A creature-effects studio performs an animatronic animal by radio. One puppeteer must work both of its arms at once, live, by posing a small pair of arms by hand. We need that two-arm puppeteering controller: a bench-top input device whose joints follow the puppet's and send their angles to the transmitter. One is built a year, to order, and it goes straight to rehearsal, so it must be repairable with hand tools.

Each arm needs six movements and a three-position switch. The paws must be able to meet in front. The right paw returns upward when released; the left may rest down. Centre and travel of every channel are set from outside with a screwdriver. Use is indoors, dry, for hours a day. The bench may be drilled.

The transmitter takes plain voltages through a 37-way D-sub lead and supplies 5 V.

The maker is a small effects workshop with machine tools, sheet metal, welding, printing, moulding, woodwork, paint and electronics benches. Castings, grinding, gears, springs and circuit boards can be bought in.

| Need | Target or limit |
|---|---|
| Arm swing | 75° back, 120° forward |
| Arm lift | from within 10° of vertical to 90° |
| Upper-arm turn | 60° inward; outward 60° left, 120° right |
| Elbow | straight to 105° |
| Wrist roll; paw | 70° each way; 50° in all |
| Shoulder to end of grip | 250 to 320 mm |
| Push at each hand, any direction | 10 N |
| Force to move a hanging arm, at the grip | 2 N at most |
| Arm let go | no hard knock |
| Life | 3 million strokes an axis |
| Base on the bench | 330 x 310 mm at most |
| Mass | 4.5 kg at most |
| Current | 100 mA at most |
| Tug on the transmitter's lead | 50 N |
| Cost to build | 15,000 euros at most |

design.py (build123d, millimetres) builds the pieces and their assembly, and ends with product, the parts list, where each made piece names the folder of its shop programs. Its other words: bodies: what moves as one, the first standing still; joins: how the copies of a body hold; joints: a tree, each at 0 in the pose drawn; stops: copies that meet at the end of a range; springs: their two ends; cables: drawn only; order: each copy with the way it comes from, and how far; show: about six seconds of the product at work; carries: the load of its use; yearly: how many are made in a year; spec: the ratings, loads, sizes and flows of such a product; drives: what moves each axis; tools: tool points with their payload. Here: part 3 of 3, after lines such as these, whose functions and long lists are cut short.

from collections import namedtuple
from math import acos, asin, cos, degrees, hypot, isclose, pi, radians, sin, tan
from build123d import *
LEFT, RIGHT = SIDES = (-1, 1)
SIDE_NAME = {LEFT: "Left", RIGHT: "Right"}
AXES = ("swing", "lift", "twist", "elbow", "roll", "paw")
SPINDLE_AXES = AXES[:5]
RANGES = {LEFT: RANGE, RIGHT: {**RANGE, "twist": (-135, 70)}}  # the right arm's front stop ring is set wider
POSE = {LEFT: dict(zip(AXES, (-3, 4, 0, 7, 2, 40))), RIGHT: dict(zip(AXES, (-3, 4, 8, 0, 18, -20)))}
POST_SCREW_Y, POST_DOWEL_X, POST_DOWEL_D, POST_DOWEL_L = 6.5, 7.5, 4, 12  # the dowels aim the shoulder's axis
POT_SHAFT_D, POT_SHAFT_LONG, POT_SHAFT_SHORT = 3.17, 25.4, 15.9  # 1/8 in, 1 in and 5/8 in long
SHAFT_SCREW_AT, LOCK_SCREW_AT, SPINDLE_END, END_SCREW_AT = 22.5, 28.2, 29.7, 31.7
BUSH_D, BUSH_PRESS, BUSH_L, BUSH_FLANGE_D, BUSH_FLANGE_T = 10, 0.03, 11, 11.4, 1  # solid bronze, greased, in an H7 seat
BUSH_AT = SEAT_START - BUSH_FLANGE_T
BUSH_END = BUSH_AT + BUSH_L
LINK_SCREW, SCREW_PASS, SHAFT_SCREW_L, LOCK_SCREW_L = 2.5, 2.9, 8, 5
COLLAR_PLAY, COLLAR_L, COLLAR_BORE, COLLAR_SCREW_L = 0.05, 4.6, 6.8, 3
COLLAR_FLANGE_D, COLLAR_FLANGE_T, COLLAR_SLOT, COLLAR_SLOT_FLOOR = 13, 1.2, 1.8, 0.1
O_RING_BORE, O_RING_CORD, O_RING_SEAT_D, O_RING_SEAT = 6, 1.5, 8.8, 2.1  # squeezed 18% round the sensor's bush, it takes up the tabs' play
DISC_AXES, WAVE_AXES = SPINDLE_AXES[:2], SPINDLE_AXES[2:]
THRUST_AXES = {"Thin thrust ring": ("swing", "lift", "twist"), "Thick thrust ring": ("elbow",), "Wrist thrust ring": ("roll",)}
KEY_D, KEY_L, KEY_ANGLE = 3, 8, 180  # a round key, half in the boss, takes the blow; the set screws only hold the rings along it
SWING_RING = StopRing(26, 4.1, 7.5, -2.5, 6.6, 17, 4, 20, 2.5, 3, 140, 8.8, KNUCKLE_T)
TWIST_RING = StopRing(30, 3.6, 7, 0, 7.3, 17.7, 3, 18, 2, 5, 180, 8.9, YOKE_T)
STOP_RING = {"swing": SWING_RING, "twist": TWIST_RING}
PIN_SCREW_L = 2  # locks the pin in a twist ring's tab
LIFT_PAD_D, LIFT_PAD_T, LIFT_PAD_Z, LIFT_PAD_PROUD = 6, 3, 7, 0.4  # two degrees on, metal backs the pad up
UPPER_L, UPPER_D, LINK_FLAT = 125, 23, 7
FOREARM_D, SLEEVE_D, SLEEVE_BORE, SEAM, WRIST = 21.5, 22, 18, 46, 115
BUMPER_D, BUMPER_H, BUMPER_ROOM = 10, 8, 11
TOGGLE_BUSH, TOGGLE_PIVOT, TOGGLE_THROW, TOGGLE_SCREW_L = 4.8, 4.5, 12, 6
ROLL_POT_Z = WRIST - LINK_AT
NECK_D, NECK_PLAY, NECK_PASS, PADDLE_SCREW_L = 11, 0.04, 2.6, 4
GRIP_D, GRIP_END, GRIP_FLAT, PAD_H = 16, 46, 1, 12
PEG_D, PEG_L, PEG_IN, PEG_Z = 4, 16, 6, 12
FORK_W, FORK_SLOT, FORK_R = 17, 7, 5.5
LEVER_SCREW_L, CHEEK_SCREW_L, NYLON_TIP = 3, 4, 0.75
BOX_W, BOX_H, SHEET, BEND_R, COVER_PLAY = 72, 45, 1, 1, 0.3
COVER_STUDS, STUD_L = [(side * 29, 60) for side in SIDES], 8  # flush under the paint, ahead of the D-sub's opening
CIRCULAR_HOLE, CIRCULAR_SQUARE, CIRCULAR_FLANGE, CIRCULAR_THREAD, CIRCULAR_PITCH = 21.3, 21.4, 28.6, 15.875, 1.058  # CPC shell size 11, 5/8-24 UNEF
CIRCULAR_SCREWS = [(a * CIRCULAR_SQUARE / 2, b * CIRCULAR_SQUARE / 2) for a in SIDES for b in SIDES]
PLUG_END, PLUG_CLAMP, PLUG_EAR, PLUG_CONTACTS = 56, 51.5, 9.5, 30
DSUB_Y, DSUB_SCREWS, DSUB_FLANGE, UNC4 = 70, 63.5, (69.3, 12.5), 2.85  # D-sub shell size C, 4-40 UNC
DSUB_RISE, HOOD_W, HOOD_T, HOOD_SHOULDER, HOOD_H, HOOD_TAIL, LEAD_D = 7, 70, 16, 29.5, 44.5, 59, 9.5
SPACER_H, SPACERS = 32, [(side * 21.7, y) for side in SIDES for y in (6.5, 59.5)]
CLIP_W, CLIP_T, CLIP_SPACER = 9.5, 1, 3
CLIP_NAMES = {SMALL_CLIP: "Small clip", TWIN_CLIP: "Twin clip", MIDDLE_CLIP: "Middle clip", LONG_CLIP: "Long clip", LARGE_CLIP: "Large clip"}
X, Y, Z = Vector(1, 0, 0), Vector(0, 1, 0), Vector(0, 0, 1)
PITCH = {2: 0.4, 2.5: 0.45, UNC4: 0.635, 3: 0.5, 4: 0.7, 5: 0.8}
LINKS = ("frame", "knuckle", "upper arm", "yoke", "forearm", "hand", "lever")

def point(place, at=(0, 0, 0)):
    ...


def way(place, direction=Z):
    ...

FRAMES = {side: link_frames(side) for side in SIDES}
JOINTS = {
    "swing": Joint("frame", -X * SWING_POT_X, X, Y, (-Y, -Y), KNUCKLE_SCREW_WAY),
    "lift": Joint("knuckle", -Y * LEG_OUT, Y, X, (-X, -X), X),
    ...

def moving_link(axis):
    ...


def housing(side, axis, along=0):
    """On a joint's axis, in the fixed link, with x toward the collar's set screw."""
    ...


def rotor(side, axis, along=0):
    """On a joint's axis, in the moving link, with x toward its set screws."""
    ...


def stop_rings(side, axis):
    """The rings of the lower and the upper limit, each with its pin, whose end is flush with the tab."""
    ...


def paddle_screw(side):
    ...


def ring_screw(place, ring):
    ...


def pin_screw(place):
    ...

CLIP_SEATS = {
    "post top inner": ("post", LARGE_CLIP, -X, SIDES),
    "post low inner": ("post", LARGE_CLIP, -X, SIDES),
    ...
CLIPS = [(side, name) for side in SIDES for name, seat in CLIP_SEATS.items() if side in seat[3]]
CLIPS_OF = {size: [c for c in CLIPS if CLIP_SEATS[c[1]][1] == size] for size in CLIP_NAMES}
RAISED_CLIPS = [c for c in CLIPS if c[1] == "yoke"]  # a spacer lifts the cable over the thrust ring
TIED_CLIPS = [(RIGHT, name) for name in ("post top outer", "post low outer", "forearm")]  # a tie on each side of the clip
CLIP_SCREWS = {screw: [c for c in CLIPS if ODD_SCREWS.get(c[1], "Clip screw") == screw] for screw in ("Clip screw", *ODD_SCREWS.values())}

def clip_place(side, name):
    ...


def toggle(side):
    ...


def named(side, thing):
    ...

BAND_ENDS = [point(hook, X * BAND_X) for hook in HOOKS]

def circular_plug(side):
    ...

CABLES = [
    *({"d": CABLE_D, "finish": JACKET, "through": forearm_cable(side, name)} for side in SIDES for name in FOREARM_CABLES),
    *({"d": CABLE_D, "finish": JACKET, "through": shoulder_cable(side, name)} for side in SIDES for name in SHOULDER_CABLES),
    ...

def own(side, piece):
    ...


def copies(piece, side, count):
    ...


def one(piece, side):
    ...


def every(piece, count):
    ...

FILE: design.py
def at_joint(piece, side, axis, axes=SPINDLE_AXES):
    return copies(piece, side, len(axes))[axes.index(axis)]

def thrust_piece(side, axis):
    return next(at_joint(piece, side, axis, axes) for piece, axes in THRUST_AXES.items() if axis in axes)


def drag_pieces(side, axis):
    """The spring and its washers turn with the link; the first rubs on the thrust ring."""
    if axis in DISC_AXES:
        return [at_joint(piece, side, axis, DISC_AXES) for piece in ("Friction washer", "Disc spring")]
    first, last = copies("Shim", side, 2 * len(WAVE_AXES))[2 * WAVE_AXES.index(axis):][:2]
    return [first, at_joint("Wave washer", side, axis, WAVE_AXES), last]


def key_piece(side, axis):
    return at_joint("Ring key", side, axis, tuple(STOP_RING))


def housing_piece(side, axis):
    return [one("Shoulder block", side), one("Knuckle", side), own(side, "upper arm"), own(side, "elbow yoke"), own(side, "sleeve"), one("Paw fork", side)][AXES.index(axis)]


def link_piece(side, axis):
    return [one("Knuckle", side), own(side, "upper arm"), own(side, "elbow yoke"), own(side, "forearm"), own(side, "hand"), one("Paw lever", side)][AXES.index(axis)]


def clip_and_screw(side, name):
    size = CLIP_SEATS[name][1]
    stack = {"Clip spacer": RAISED_CLIPS, CLIP_NAMES[size]: CLIPS_OF[size], **CLIP_SCREWS}
    return [f"{piece}-{users.index((side, name)) + 1}" for piece, users in stack.items() if (side, name) in users]


def clip_ties(side, name):
    return [f"Clip tie-{2 * k + end}" for k, clip in enumerate(TIED_CLIPS) if clip == (side, name) for end in (1, 2)]


def arm_bodies(side):
    members = {
        "frame": [],
        "knuckle": copies("Lift pad", side, 2),
        "upper arm": [one("Tag strip", side), key_piece(side, "twist"),
                      *(c for p in ("Strip screw", "Twist stop ring", "Twist stop pin", "Twist ring screw", "Pin set screw") for c in copies(p, side, 2))],
        "yoke": [],
        "forearm": [own(side, "sleeve"), *copies("Sleeve screw", side, 2), *(one(p, side) for p in ("Elbow bumper", "Toggle case", "Toggle set screw"))],
        "hand": [one(p, side) for p in ("Paddle", "Grip pad", "Pad screw", "Paw fork", "Fork screw", "Paw sensor body", "Paw bush", "Paddle set screw", "Sensor tie")],
        "lever": [one(p, side) for p in ("Paw lever", "Paw sensor shaft", "Lever set screw")],
        "toggle": [one("Toggle lever", side)],
    }
    members["upper arm"] += [one("Bundle tie", side)]  # it rides on the cables, which follow the arm loosely
    members["hand"] += copies("Cheek set screw", side, 2)
    members["hand"] += [] if side == LEFT else ["Thumb peg-1", "Band screw-1", "Paw band-1"]
    members["lever"] += [] if side == LEFT else ["Band screw-2"]
    for axis in SPINDLE_AXES:
        members[JOINTS[axis].fixed] += [thrust_piece(side, axis), *(at_joint(p, side, axis) for p in ("Sensor body", "Sensor collar", "Sensor O-ring", "Sensor set screw", "Bush"))]
        members[moving_link(axis)] += [link_piece(side, axis), *drag_pieces(side, axis),
                                       *(at_joint(p, side, axis) for p in ("Spindle", "End screw", "Sensor shaft", "Shaft set screw", "Spindle set screw"))]
    for name, (link, _, _, sides) in CLIP_SEATS.items():
        if link != "post" and side in sides:
            members[link] += clip_and_screw(side, name) + clip_ties(side, name)
    return {named(side, link): found for link, found in members.items() if link != "frame"}


def arm_joints(side):
    joints = []
    for axis, fixed, moving in zip(AXES, LINKS, LINKS[1:]):
        place = housing(side, axis, FORK_W / 2 if axis == "paw" else BUSH_AT + BUSH_L / 2)
        sense = {"swing": -side, "lift": -side, "twist": side, "elbow": -side, "roll": side, "paw": side}[axis]
        joint = {"name": named(side, axis), "type": "hinge", "on": named(side, fixed), "moves": named(side, moving),
                 "at": point(place), "axis": way(place) * sense, "range": [limit - POSE[side][axis] for limit in RANGES[side][axis]]}
        if axis in ("swing", "lift", "twist", "elbow"):
            joint["holds_by"] = "hand"  # the drag is less than the level link's weight, and brakes it as it comes down
        elif axis == "roll":
            joint["holds_by"] = [drag_pieces(side, axis)[0], thrust_piece(side, axis)]
        elif side == LEFT:
            joint["holds_by"] = "hand"  # without a band, the lever lies on its lower stop
        joints.append(joint)
    return [*joints, {"name": named(side, "switch"), "type": "hinge", "on": named(side, "forearm"), "moves": named(side, "toggle"),
                      "at": point(toggle(side), Z * TOGGLE_PIVOT), "axis": way(toggle(side), -Y), "range": [-TOGGLE_THROW, TOGGLE_THROW],
                      "holds_by": [one("Toggle case", side), one("Toggle lever", side)]}]


def arm_stops(side):
    meet = {
        "swing": [[pin, one("Knuckle", side)] for pin in copies("Swing stop pin", side, 2)],
        "lift": [[own(side, "upper arm"), pad] for pad in copies("Lift pad", side, 2)],
        "twist": [[pin, own(side, "elbow yoke")] for pin in copies("Twist stop pin", side, 2)],
        "elbow": [[piece, own(side, "elbow yoke")] for piece in (one("Elbow bumper", side), own(side, "forearm"))],
        "roll": [[one("Paddle", side), own(side, "sleeve")]] * 2,
        "paw": [[one("Paw lever", side), one("Paw fork", side)]] * 2,
    }
    return [{"joint": named(side, axis), "at": limit - POSE[side][axis], "between": pair}
            for axis in AXES for limit, pair in zip(RANGES[side][axis], meet[axis])]


def arm_joins(side):
    return [
        *([at_joint("Bush", side, axis), housing_piece(side, axis), "press"] for axis in SPINDLE_AXES),
        *([pin, ring, "press"] for kind in ("Swing", "Twist") for pin, ring in zip(copies(f"{kind} stop pin", side, 2), copies(f"{kind} stop ring", side, 2))),
        [one("Elbow bumper", side), own(side, "forearm"), "glue"],
        *([pad, one("Knuckle", side), "glue"] for pad in copies("Lift pad", side, 2)),
        [one("Sensor tie", side), one("Paw sensor body", side), "tie"],
    ]


def put(names, direction, travel):
    return {"put": [names] if isinstance(names, str) else names, "from": direction, "travel": travel}


def from_behind(side, axis, pieces, travel):
    """Into the rear of the housing; at the twist joint, in through the window and then down."""
    place, names = housing(side, axis), [at_joint(piece, side, axis) for piece in pieces]
    if axis == "twist":
        return {"put": names, "path": [-way(place) * travel, way(place, X) * 30]}
    return put(names, -way(place), travel + (ROLL_POT_Z - SEAM if axis == "roll" else 15))


def stop_steps(side, axis):
    """The inner ring, the key and the outer ring; each pin is pressed until it is flush with the anvil."""
    kind, ring, out, steps = axis.capitalize(), STOP_RING[axis], way(housing(side, axis)), []
    for k, (place, _) in sorted(enumerate(stop_rings(side, axis)), key=lambda item: point(item[1][0], Z * (ring.t / 2)).dot(out)):
        hoop, pin, screw = (copies(f"{kind} {piece}", side, 2)[k] for piece in ("stop ring", "stop pin", "ring screw"))
        group, aside = named(side, f"{axis} stop {k + 1}"), [{"put": [hoop]}, put(pin, out, 25)]
        aside += [put(copies("Pin set screw", side, 2)[k], way(pin_screw(place)), 10)] if axis == "twist" else []
        key = [] if steps else [put(key_piece(side, axis), out, 15)]
        steps += [{"group": group, "steps": aside}, put("@" + group, out, 30), *key, put(screw, way(ring_screw(place, ring)), 10)]
    return steps


def joint_steps(side, axis, link):
    """Spindle and collar from behind, spring and link from the front, the end screw, and the sensor last.

    Until then the spindle's end is in view, to turn its flat to the link's screws; the flat then lines up the cross hole.
    """
    fixed, place = housing(side, axis), rotor(side, axis)
    return [
        put(thrust_piece(side, axis), way(fixed, X if axis == "lift" else Z), 25),  # the knuckle's ring slides in from the side
        from_behind(side, axis, ["Spindle"], SPINDLE_END + 0.5), from_behind(side, axis, ["Sensor collar"], COLLAR_L + 0.5),
        put(at_joint("Sensor set screw", side, axis), way(fixed, X), 15), from_behind(side, axis, ["Sensor O-ring"], O_RING_SEAT + COLLAR_FLANGE_T + 0.5),
        *(put(piece, way(place), 20) for piece in drag_pieces(side, axis)), put(link, way(place), 25),
        put(at_joint("End screw", side, axis), way(place), 45), put(at_joint("Spindle set screw", side, axis), way(place, X), 15),
        from_behind(side, axis, ["Sensor body", "Sensor shaft"], POT_SHAFT_LONG + 0.3), put(at_joint("Shaft set screw", side, axis), way(place, X), 15),
    ]


def hand_steps(side):
    hand, paw = FRAMES[side]["hand"], housing(side, "paw")
    ahead, outboard, (inner, outer) = way(hand, -Y), way(paw), copies("Cheek set screw", side, 2)
    steps = [
        {"put": [own(side, "hand")]},
        put(one("Paw fork", side), ahead, 15), put(one("Fork screw", side), ahead, 30), put(one("Paw lever", side), ahead, 20),
        put(one("Paw bush", side), outboard, 15), put(outer, way(paw, X), 10),
        put([one("Paw sensor body", side), one("Paw sensor shaft", side)], -outboard, 25), put(inner, way(paw, X), 10),
        put(one("Lever set screw", side), way(rotor(side, "paw"), X), 5),
        {"put": [one("Sensor tie", side)], "in_place": "tied"},
        put(one("Paddle", side), way(hand), 15),
    ]
    if side == RIGHT:
        steps += [put("Thumb peg-1", -outboard, 15), put(every("Band screw", 2), outboard, 15), {"put": ["Paw band-1"], "in_place": "opened"}]
    return steps


def arm_steps(side):
    """Each housing gets its bush on the bench; the arm is built outward from the shoulder block, then screwed to its post."""
    knuckle, upper, forearm, hand = (FRAMES[side][link] for link in ("knuckle", "upper arm", "forearm", "hand"))
    inboard, units = way(hand, X * -side), {axis: named(side, f"{axis} unit") for axis in AXES}
    extra = {"swing": stop_steps(side, "swing"), "lift": [put(copies("Lift pad", side, 2), way(knuckle, X * side), 25)], "twist": stop_steps(side, "twist")}
    bushed = {axis: [{"put": [housing_piece(side, axis)]}, from_behind(side, axis, ["Bush"], BUSH_END + 0.5), *extra.get(axis, [])] for axis in SPINDLE_AXES}
    wrist = [
        *bushed["roll"], *joint_steps(side, "roll", "@" + units["paw"]), put(one("Paddle set screw", side), way(paddle_screw(side)), 10),
        put(one("Grip pad", side), inboard, 15), put(one("Pad screw", side), inboard, 20),
    ]
    arm = [
        *bushed["swing"], *joint_steps(side, "swing", "@" + units["lift"]), *joint_steps(side, "lift", "@" + units["twist"]),
        *joint_steps(side, "twist", "@" + units["elbow"]),
        put(one("Tag strip", side), way(upper, -Y), 25), put(copies("Strip screw", side, 2), way(upper, -Y), 25),
        *joint_steps(side, "elbow", "@" + named(side, "forearm unit")),
        put("@" + units["roll"], way(forearm, -Z), 40), put(copies("Sleeve screw", side, 2), way(forearm, Y), 15),
        put([one("Toggle case", side), one("Toggle lever", side)], -way(toggle(side)), 30), put(one("Toggle set screw", side), way(forearm, Y), 15),
    ]
    steps = [
        *({"group": units[axis], "steps": bushed[axis]} for axis in ("lift", "twist", "elbow")),
        {"group": named(side, "forearm unit"), "steps": [{"put": [own(side, "forearm")]}, put(one("Elbow bumper", side), way(forearm), 15)]},
        {"group": units["paw"], "steps": hand_steps(side)}, {"group": units["roll"], "steps": wrist}, {"group": named(side, "arm"), "steps": arm},
        put("@" + named(side, "arm"), X * side, 40), put(copies("Block screw", side, 4), X * -side, 20),
    ]
    steps += [put(piece, way(clip_place(s, name)), 12) for s, name in CLIPS if s == side for piece in clip_and_screw(s, name)]
    return [*steps, {"put": [one("Bundle tie", side), *(tie for name in CLIP_SEATS for tie in clip_ties(side, name))], "in_place": "tied"}]


def frame_steps():
    """The posts are joined by the crossbar, then lowered on their dowels together."""
    stand = [{"put": ["Crossbar-1"]}, *(put(piece, X * side, 40) for side in SIDES for piece in (own(side, "post"), one("Crossbar screw", side)))]
    return [{"put": ["Base plate-1"]}, put(every("Post dowel", 4), Z, 15), {"group": "stand", "steps": stand}, put("@stand", Z, 20), put(every("Post screw", 4), -Z, 25)]


def box_steps():
    chassis = [{"put": ["Box chassis-1"]}]
    for side in SIDES:
        chassis += [put(one("Circular socket", side), X * -side, 20), put(copies("Socket screw", side, 4), X * side, 15), put(one("Grommet", side), X * side, 10)]
    board = [{"put": ["Trimmer board-1"]}, put("Lamp-1", Z, 10), put(HEADER_COPIES, -Z, 10)]
    cover = [{"put": ["Box cover-1"]}, put(every("Cover stud", 2), Z, 15), put("Socket angle-1", -Z, 50), put(every("Stud nut", 2), -Z, 50),
             put("D-sub socket-1", Z, 15), put(every("Jack post", 2), Z, 15)]
    steps = [
        {"group": "chassis", "steps": chassis}, {"group": "board", "steps": board}, {"group": "cover", "steps": cover},
        put("@chassis", Z, 20), put(every("Board spacer", 4), Z, 55), put("@board", Z, 30), put(every("Board screw", 4), Z, 20),
        put("@cover", Z, 50), *(put(copies("Cover screw", side, 2), X * side, 10) for side in SIDES),
    ]
    for side in SIDES:
        plug = circular_plug(side)
        steps += [{"group": named(side, "plug"), "steps": [{"put": [own(side, "plug")]}, put(copies("Plug clamp screw", side, 2), way(plug, Y), 12)]},
                  put("@" + named(side, "plug"), way(plug), 15)]
    return [*steps, put(["D-sub hood-1", "D-sub shell-1", *every("Thumbscrew", 2)], Z, 20), put("Transmitter plug-1", Z, 20)]


def made(name, material="aluminium 6061-T6", finish="aluminium"):
    return {name: {"folder": name.lower().replace(" ", "_"), "material": material, "finish": finish}}


def bought(what, material, finish, grams, **more):
    return {"bought": what, "material": material, "finish": finish, "grams": grams, **more}


def dowel(d, length, grams):
    return bought(f"hardened dowel pin {d} m6 x {length}, steel, ISO 8734", "hardened steel, 60 HRC", "ground steel", grams)


def black(size):
    return {"bought": size, "finish": "blackened steel"}


def thread(male, d, pitch, start, end):
    return {"male": male, "d": d, "pitch": pitch, "from": start, "to": end}


def gesture(seconds, left, right):
    return {"move": {named(side, axis): angle - POSE[side][axis] for side, angles in zip(SIDES, (left, right)) for axis, angle in zip(AXES, angles)}, "seconds": seconds}


HEADER_COPIES = [*every("Forearm header", 2), *every("Shoulder header", 2), "Output header-1"]
SENSOR = "rotary potentiometer 12.7 mm square, conductive plastic, 5k linear 2%, 300 deg, 5 million cycles, 1/4-32 x 6.35 bush, two locating tabs, {} shaft 3.17 x {}"
ARM_SENSOR, PAW_SENSOR = SENSOR.format("flatted", POT_SHAFT_LONG), SENSOR.format("slotted", POT_SHAFT_SHORT)
TOGGLE = "subminiature toggle switch, on-off-on, SPDT, 0.4 VA 20 V"
LEAD_PLUG = "moulded D-sub plug, 37-way, of a ready-made lead"
PLUG_THREADS = [thread(False, CIRCULAR_THREAD, CIRCULAR_PITCH, (0, 0, 7), (0, 0, 14)),
                *(thread(False, 3, PITCH[3], (k * PLUG_EAR, 4.5, PLUG_CLAMP), (k * PLUG_EAR, -4.5, PLUG_CLAMP)) for k in SIDES)]
HAND_LOAD = 10  # newtons from the operator at each grip
STOP_LEVERS = {"swing": UPPER_L + WRIST + GRIP_END, "lift": UPPER_L + WRIST + GRIP_END, "twist": WRIST + GRIP_END, "elbow": WRIST + GRIP_END}

product = {
    "name": "Two-arm puppeteering controller",
    "yearly": 1,  # built to order for one puppet
    "pieces": {
        **{key: entry for name in ("Base plate", "Crossbar", "Shoulder block", "Knuckle", "Sensor collar", "Paddle", "Paw fork", "Paw lever", "Socket angle")
           for key, entry in made(name).items()},
        **{key: entry for side in SIDES for name in ("post", "upper arm", "forearm", "sleeve", "hand")
           for key, entry in made(f"{SIDE_NAME[side]} {name}").items()},
        **{key: entry for name in ("Swing stop ring", "Twist stop ring", "Left elbow yoke", "Right elbow yoke")  # thin walls round pins and bushes
           for key, entry in made(name, "aluminium 7075-T6").items()},
        **made("Spindle", "stainless steel 420", "stainless steel"),  # turned from the bar as sold: it turns slowly, in greased bronze
        **made("Friction washer", "stainless steel 420", "stainless steel"),
        **made("Bush", "phosphor bronze", "bronze"),
        **made("Paw bush", "phosphor bronze", "bronze"),
        **made("Wrist thrust ring", "acetal (POM)", "black plastic"),
        **made("Thin thrust ring", "acetal (POM)", "black plastic"),
        **made("Thick thrust ring", "acetal (POM)", "black plastic"),
        **made("Grip pad", "acetal (POM)", "black plastic"),
        **made("Box chassis", "aluminium 5052-H32", "#5a4632 paint"),
        **made("Box cover", "aluminium 5052-H32", "#e6dfb4 paint"),
        **made("Trimmer board", "FR4", "green plastic"),
        "Sensor body": bought(ARM_SENSOR, "thermoplastic", "#2f78c4 plastic", 4),
        "Sensor shaft": bought(ARM_SENSOR, "stainless steel", "stainless steel", 1.8),
        "Paw sensor body": bought(PAW_SENSOR, "thermoplastic", "#2f78c4 plastic", 4),
        "Paw sensor shaft": bought(PAW_SENSOR, "stainless steel", "stainless steel", 1.3),
        "Toggle case": bought(TOGGLE, "thermoset plastic", "#a01820 plastic", 2),
        "Toggle lever": bought(TOGGLE, "brass", "chrome", 0.4),
        "Tag strip": bought("solder tag strip, 3-way, 13 x 19", "pa66", "#14265e plastic", 1),
        "Sensor O-ring": {"bought": f"ORING {O_RING_BORE}x{O_RING_CORD}", "finish": "black rubber"},
        "Disc spring": bought("disc spring DIN 2093 C, 16 x 8.2 x 0.4, 154 N", "spring steel 51CrV4", "phosphated, dark grey", 0.47, flexible=True),
        "Wave washer": bought("wave spring washer 8 x 14 x 0.15, for 8 mm shaft, 25 N", "spring steel", "bright steel", 0.119, flexible=True),
        "Shim": bought("shim ring 8 x 14 x 0.5, steel, DIN 988", "steel strip, cold rolled", "bright steel", 0.407),
        "Swing stop pin": dowel(SWING_RING.pin_d, SWING_RING.pin_l, 1.97),
        "Twist stop pin": dowel(TWIST_RING.pin_d, TWIST_RING.pin_l, 1),
        "Ring key": dowel(KEY_D, KEY_L, 0.44),
        "Post dowel": dowel(POST_DOWEL_D, POST_DOWEL_L, 1.18),
        "Thumb peg": dowel(PEG_D, PEG_L, 1.58),
        "Lift pad": bought(f"polyurethane bumper {LIFT_PAD_D} x {LIFT_PAD_T}, 95 Shore A", "polyurethane rubber", "black rubber", 0.1),
        "Elbow bumper": bought(f"polyurethane bumper {BUMPER_D} x {BUMPER_H}, 90 Shore A", "polyurethane rubber", "black rubber", 0.75),
        "Paw band": bought("rubber band 3.5 x 1, 16 long when slack", "rubber", "#e0c020 rubber", 0.2),
        "Post screw": {"bought": "ISO10642 M5x20"},
        "Crossbar screw": {"bought": "ISO10642 M5x35"},
        "Pad screw": black("ISO10642 M3x14"),
        "Block screw": black("ISO10642 M2.5x12"),
        **{name: black("ISO7380 M3x8") for name in ("Clip screw", "Sleeve screw", "Fork screw")},
        **{name: black("ISO7380 M3x6") for name in ("Cover screw", "Board screw", "Socket screw", "Short clip screw", "End screw")},
        "Long clip screw": black("ISO7380 M3x10"),
        "Clip spacer": bought("nylon spacer 3.2 x 6 x 3", "pa66", "black plastic", 0.1),
        # Every set screw and end screw goes in with a removable thread locker, which is listed as no join
        "Sensor set screw": black(f"ISO4026 M3x{COLLAR_SCREW_L}"),
        "Toggle set screw": black(f"ISO4026 M3x{TOGGLE_SCREW_L}"),
        "Shaft set screw": black(f"ISO4026 M{LINK_SCREW}x{SHAFT_SCREW_L}"),
        "Spindle set screw": black(f"ISO4026 M{LINK_SCREW}x{LOCK_SCREW_L}"),
        "Paddle set screw": black(f"ISO4026 M{LINK_SCREW}x{PADDLE_SCREW_L}"),
        "Pin set screw": black(f"ISO4026 M2x{PIN_SCREW_L}"),
        **{f"{axis.capitalize()} ring screw": black(f"ISO4026 M{ring.screw}x{ring.screw_l}") for axis, ring in STOP_RING.items()},
        "Cheek set screw": bought(f"nylon-tipped socket set screw M3 x {CHEEK_SCREW_L}", "steel, 45H", "blackened steel", 0.11,  # spares the sensor's bush
                                  threads=[thread(True, 3, PITCH[3], (0, 0, 0), (0, 0, NYLON_TIP - CHEEK_SCREW_L))]),
        "Lever set screw": black(f"ISO4026 M2x{LEVER_SCREW_L}"),
        "Band screw": black("ISO4762 M2x16"),
        "Strip screw": {"bought": "ISO7045 M2x6", "finish": "zinc steel"},
        "Plug clamp screw": {"bought": "ISO7045 M3x8", "finish": "zinc steel"},
        **{name: bought(f"nylon P-clip {size.d} mm, {CLIP_W} wide, M3, black", "pa6", "black plastic", 0.6, flexible=True) for size, name in CLIP_NAMES.items()},
        **{name: bought("cable tie 2.5 x 100, nylon, 80 N", "pa66", "black plastic", 0.2, flexible=True) for name in ("Sensor tie", "Bundle tie", "Clip tie")},
        "Cover stud": {"bought": f"STUD M3x{STUD_L}", "finish": "#e6dfb4 paint"},
        "Stud nut": {"bought": "ISO4032 M3"},
        "Board spacer": bought("male-female hexagon standoff M3 x 32 + 6, 5.5 across flats, brass", "brass", "brass", 7.1,
                               threads=[thread(True, 3, PITCH[3], (0, 0, -0.75), (0, 0, -6)), thread(False, 3, PITCH[3], (0, 0, SPACER_H), (0, 0, SPACER_H - 6))]),
        "Lamp": bought("red LED 5 mm on a spacer, 2 V 10 mA", "epoxy", "#e02818 plastic", 0.4),
        **{name: bought(f"JST PH header with its keyed plug, {ways}-way, 2 A", "pa66", "white plastic", ways / 10)
           for name, ways in (("Forearm header", 9), ("Shoulder header", 12), ("Output header", 16))},
        "Circular socket": bought("circular plastic connector, CPC size 11, 9-way, flange socket with M3 inserts", "pa66", "black plastic", 10,
                                  threads=[thread(True, CIRCULAR_THREAD, CIRCULAR_PITCH, (0, 0, 4), (0, 0, 14)),
                                           *(thread(False, 3, PITCH[3], (a, b, -SHEET), (a, b, -SHEET - 5)) for a, b in CIRCULAR_SCREWS)]),
        "Left plug": bought("circular plastic cable plug, CPC size 11, 9-way, ribbed ring, with cable clamp", "pa66", "black plastic", 18, threads=PLUG_THREADS),
        "Right plug": bought("circular plastic cable plug, CPC size 11, 9-way, knurled ring, with cable clamp", "pa66", "black plastic", 18, threads=PLUG_THREADS),
        "Grommet": bought("rubber grommet for a 14 mm hole, 14 x 10, 1.5 mm panel", "rubber", "black rubber", 1.06, flexible=True),
        "D-sub socket": bought("D-sub panel socket, 37-way, solder cups", "steel", "brass", 14),
        "Jack post": bought("D-sub jack post 4-40", "brass", "nickel", 0.9,
                            threads=[thread(True, UNC4, 0.635, (0, 0, 0), (0, 0, -6)), thread(False, UNC4, 0.635, (0, 0, 5.5), (0, 0, 0.5))]),
        "D-sub hood": bought(LEAD_PLUG, "PVC", "#d8d2b0 plastic", 50),
        "Transmitter plug": bought("moulded D-sub plug, 37-way, with captive thumbscrews, on the lead's far end", "PVC", "#d8d2b0 plastic", 60),
        "D-sub shell": bought(LEAD_PLUG, "steel", "copper", 3),
        "Thumbscrew": bought(LEAD_PLUG, "steel", "nickel", 3.5, threads=[thread(True, UNC4, 0.635, (0, 0, -HOOD_SHOULDER), (0, 0, -HOOD_SHOULDER - 4.5))]),
    },
    "bodies": {"frame": ["Base plate-1"], **arm_bodies(LEFT), **arm_bodies(RIGHT)},
    "joins": [
        *arm_joins(LEFT), *arm_joins(RIGHT),
        ["Thumb peg-1", own(RIGHT, "hand"), "press"],
        ["Band screw-1", one("Paw fork", RIGHT), "glue"], ["Band screw-2", one("Paw lever", RIGHT), "glue"],  # thread locker in their threads
        *([pin, "Base plate-1", "press"] for pin in every("Post dowel", 4)),
        *([stud, "Box cover-1", "press"] for stud in every("Cover stud", 2)),
        *([part, "Trimmer board-1", "solder"] for part in ("Lamp-1", *HEADER_COPIES)),
        ["Transmitter plug-1", "Base plate-1", "rests"],
    ],
    "joints": [*arm_joints(LEFT), *arm_joints(RIGHT)],
    "stops": [*arm_stops(LEFT), *arm_stops(RIGHT)],
    "springs": [{"copy": "Paw band-1", "from": [named(RIGHT, "hand"), BAND_ENDS[0]], "to": [named(RIGHT, "lever"), BAND_ENDS[1]]}],
    "drives": [],  # the operator's hands move every axis
    "tools": [{"on": own(side, "hand"), "at": point(FRAMES[side]["hand"], -Z * GRIP_END), "payload_kg": 0} for side in SIDES],
    # One rail: 5 V, 80 mA, from the radio transmitter through the beige lead, the D-sub, the output header J1 and the 0.2 A resettable fuse F1.
    # No motors, brakes or stop button: the operator moves every axis, and the transmitter's switch stops the puppet.
    # Swing, lift, twist, elbow (1 mA each): a three-core cable each, through the grommet to header J2 (left) or J3 (right).
    # Roll, paw (1 mA each) and toggle: a three-core cable each to the circular plug, then a pigtail to header J4 (left) or J5 (right).
    # Red is 5 V, white the wiper, black 0 V. Each wiper passes its travel and centre trimmers on the way to J1.
    "cables": CABLES,
    "order": [*frame_steps()[:2], *box_steps(), *frame_steps()[2:], *arm_steps(LEFT), *arm_steps(RIGHT)],
    "show": [
        gesture(1.4, (40, 15, 10, 70, 0, -20), (40, 15, 10, 70, 0, -20)),
        gesture(1.0, (45, 10, 35, 85, 50, 40), (45, 10, 35, 85, 50, 40)),
        gesture(1.4, (15, 60, -30, 45, -50, -20), (115, 35, -35, 60, -50, -20)),
        gesture(0.8, (60, 40, -45, 100, 30, 40), (115, 55, 45, 80, 40, 40)),
        gesture(1.6, POSE[LEFT].values(), POSE[RIGHT].values()),
    ],
    # The load is the operator's push, which a free joint bears only at its stops, and no hung weight
    "carries": [{"on": [own(side, "hand")], "newtons": HAND_LOAD} for side in SIDES],
    "spec": {
        "grams": 3400,
        "volts": 5, "watts": 0.4,
        "loads": [{"on": own(side, "hand"), "newtons": HAND_LOAD, "way": -Z} for side in SIDES]
        + [{"joint": named(side, axis), "newton_metres": HAND_LOAD * lever / 1000} for side in SIDES for axis, lever in STOP_LEVERS.items()],
    },
}
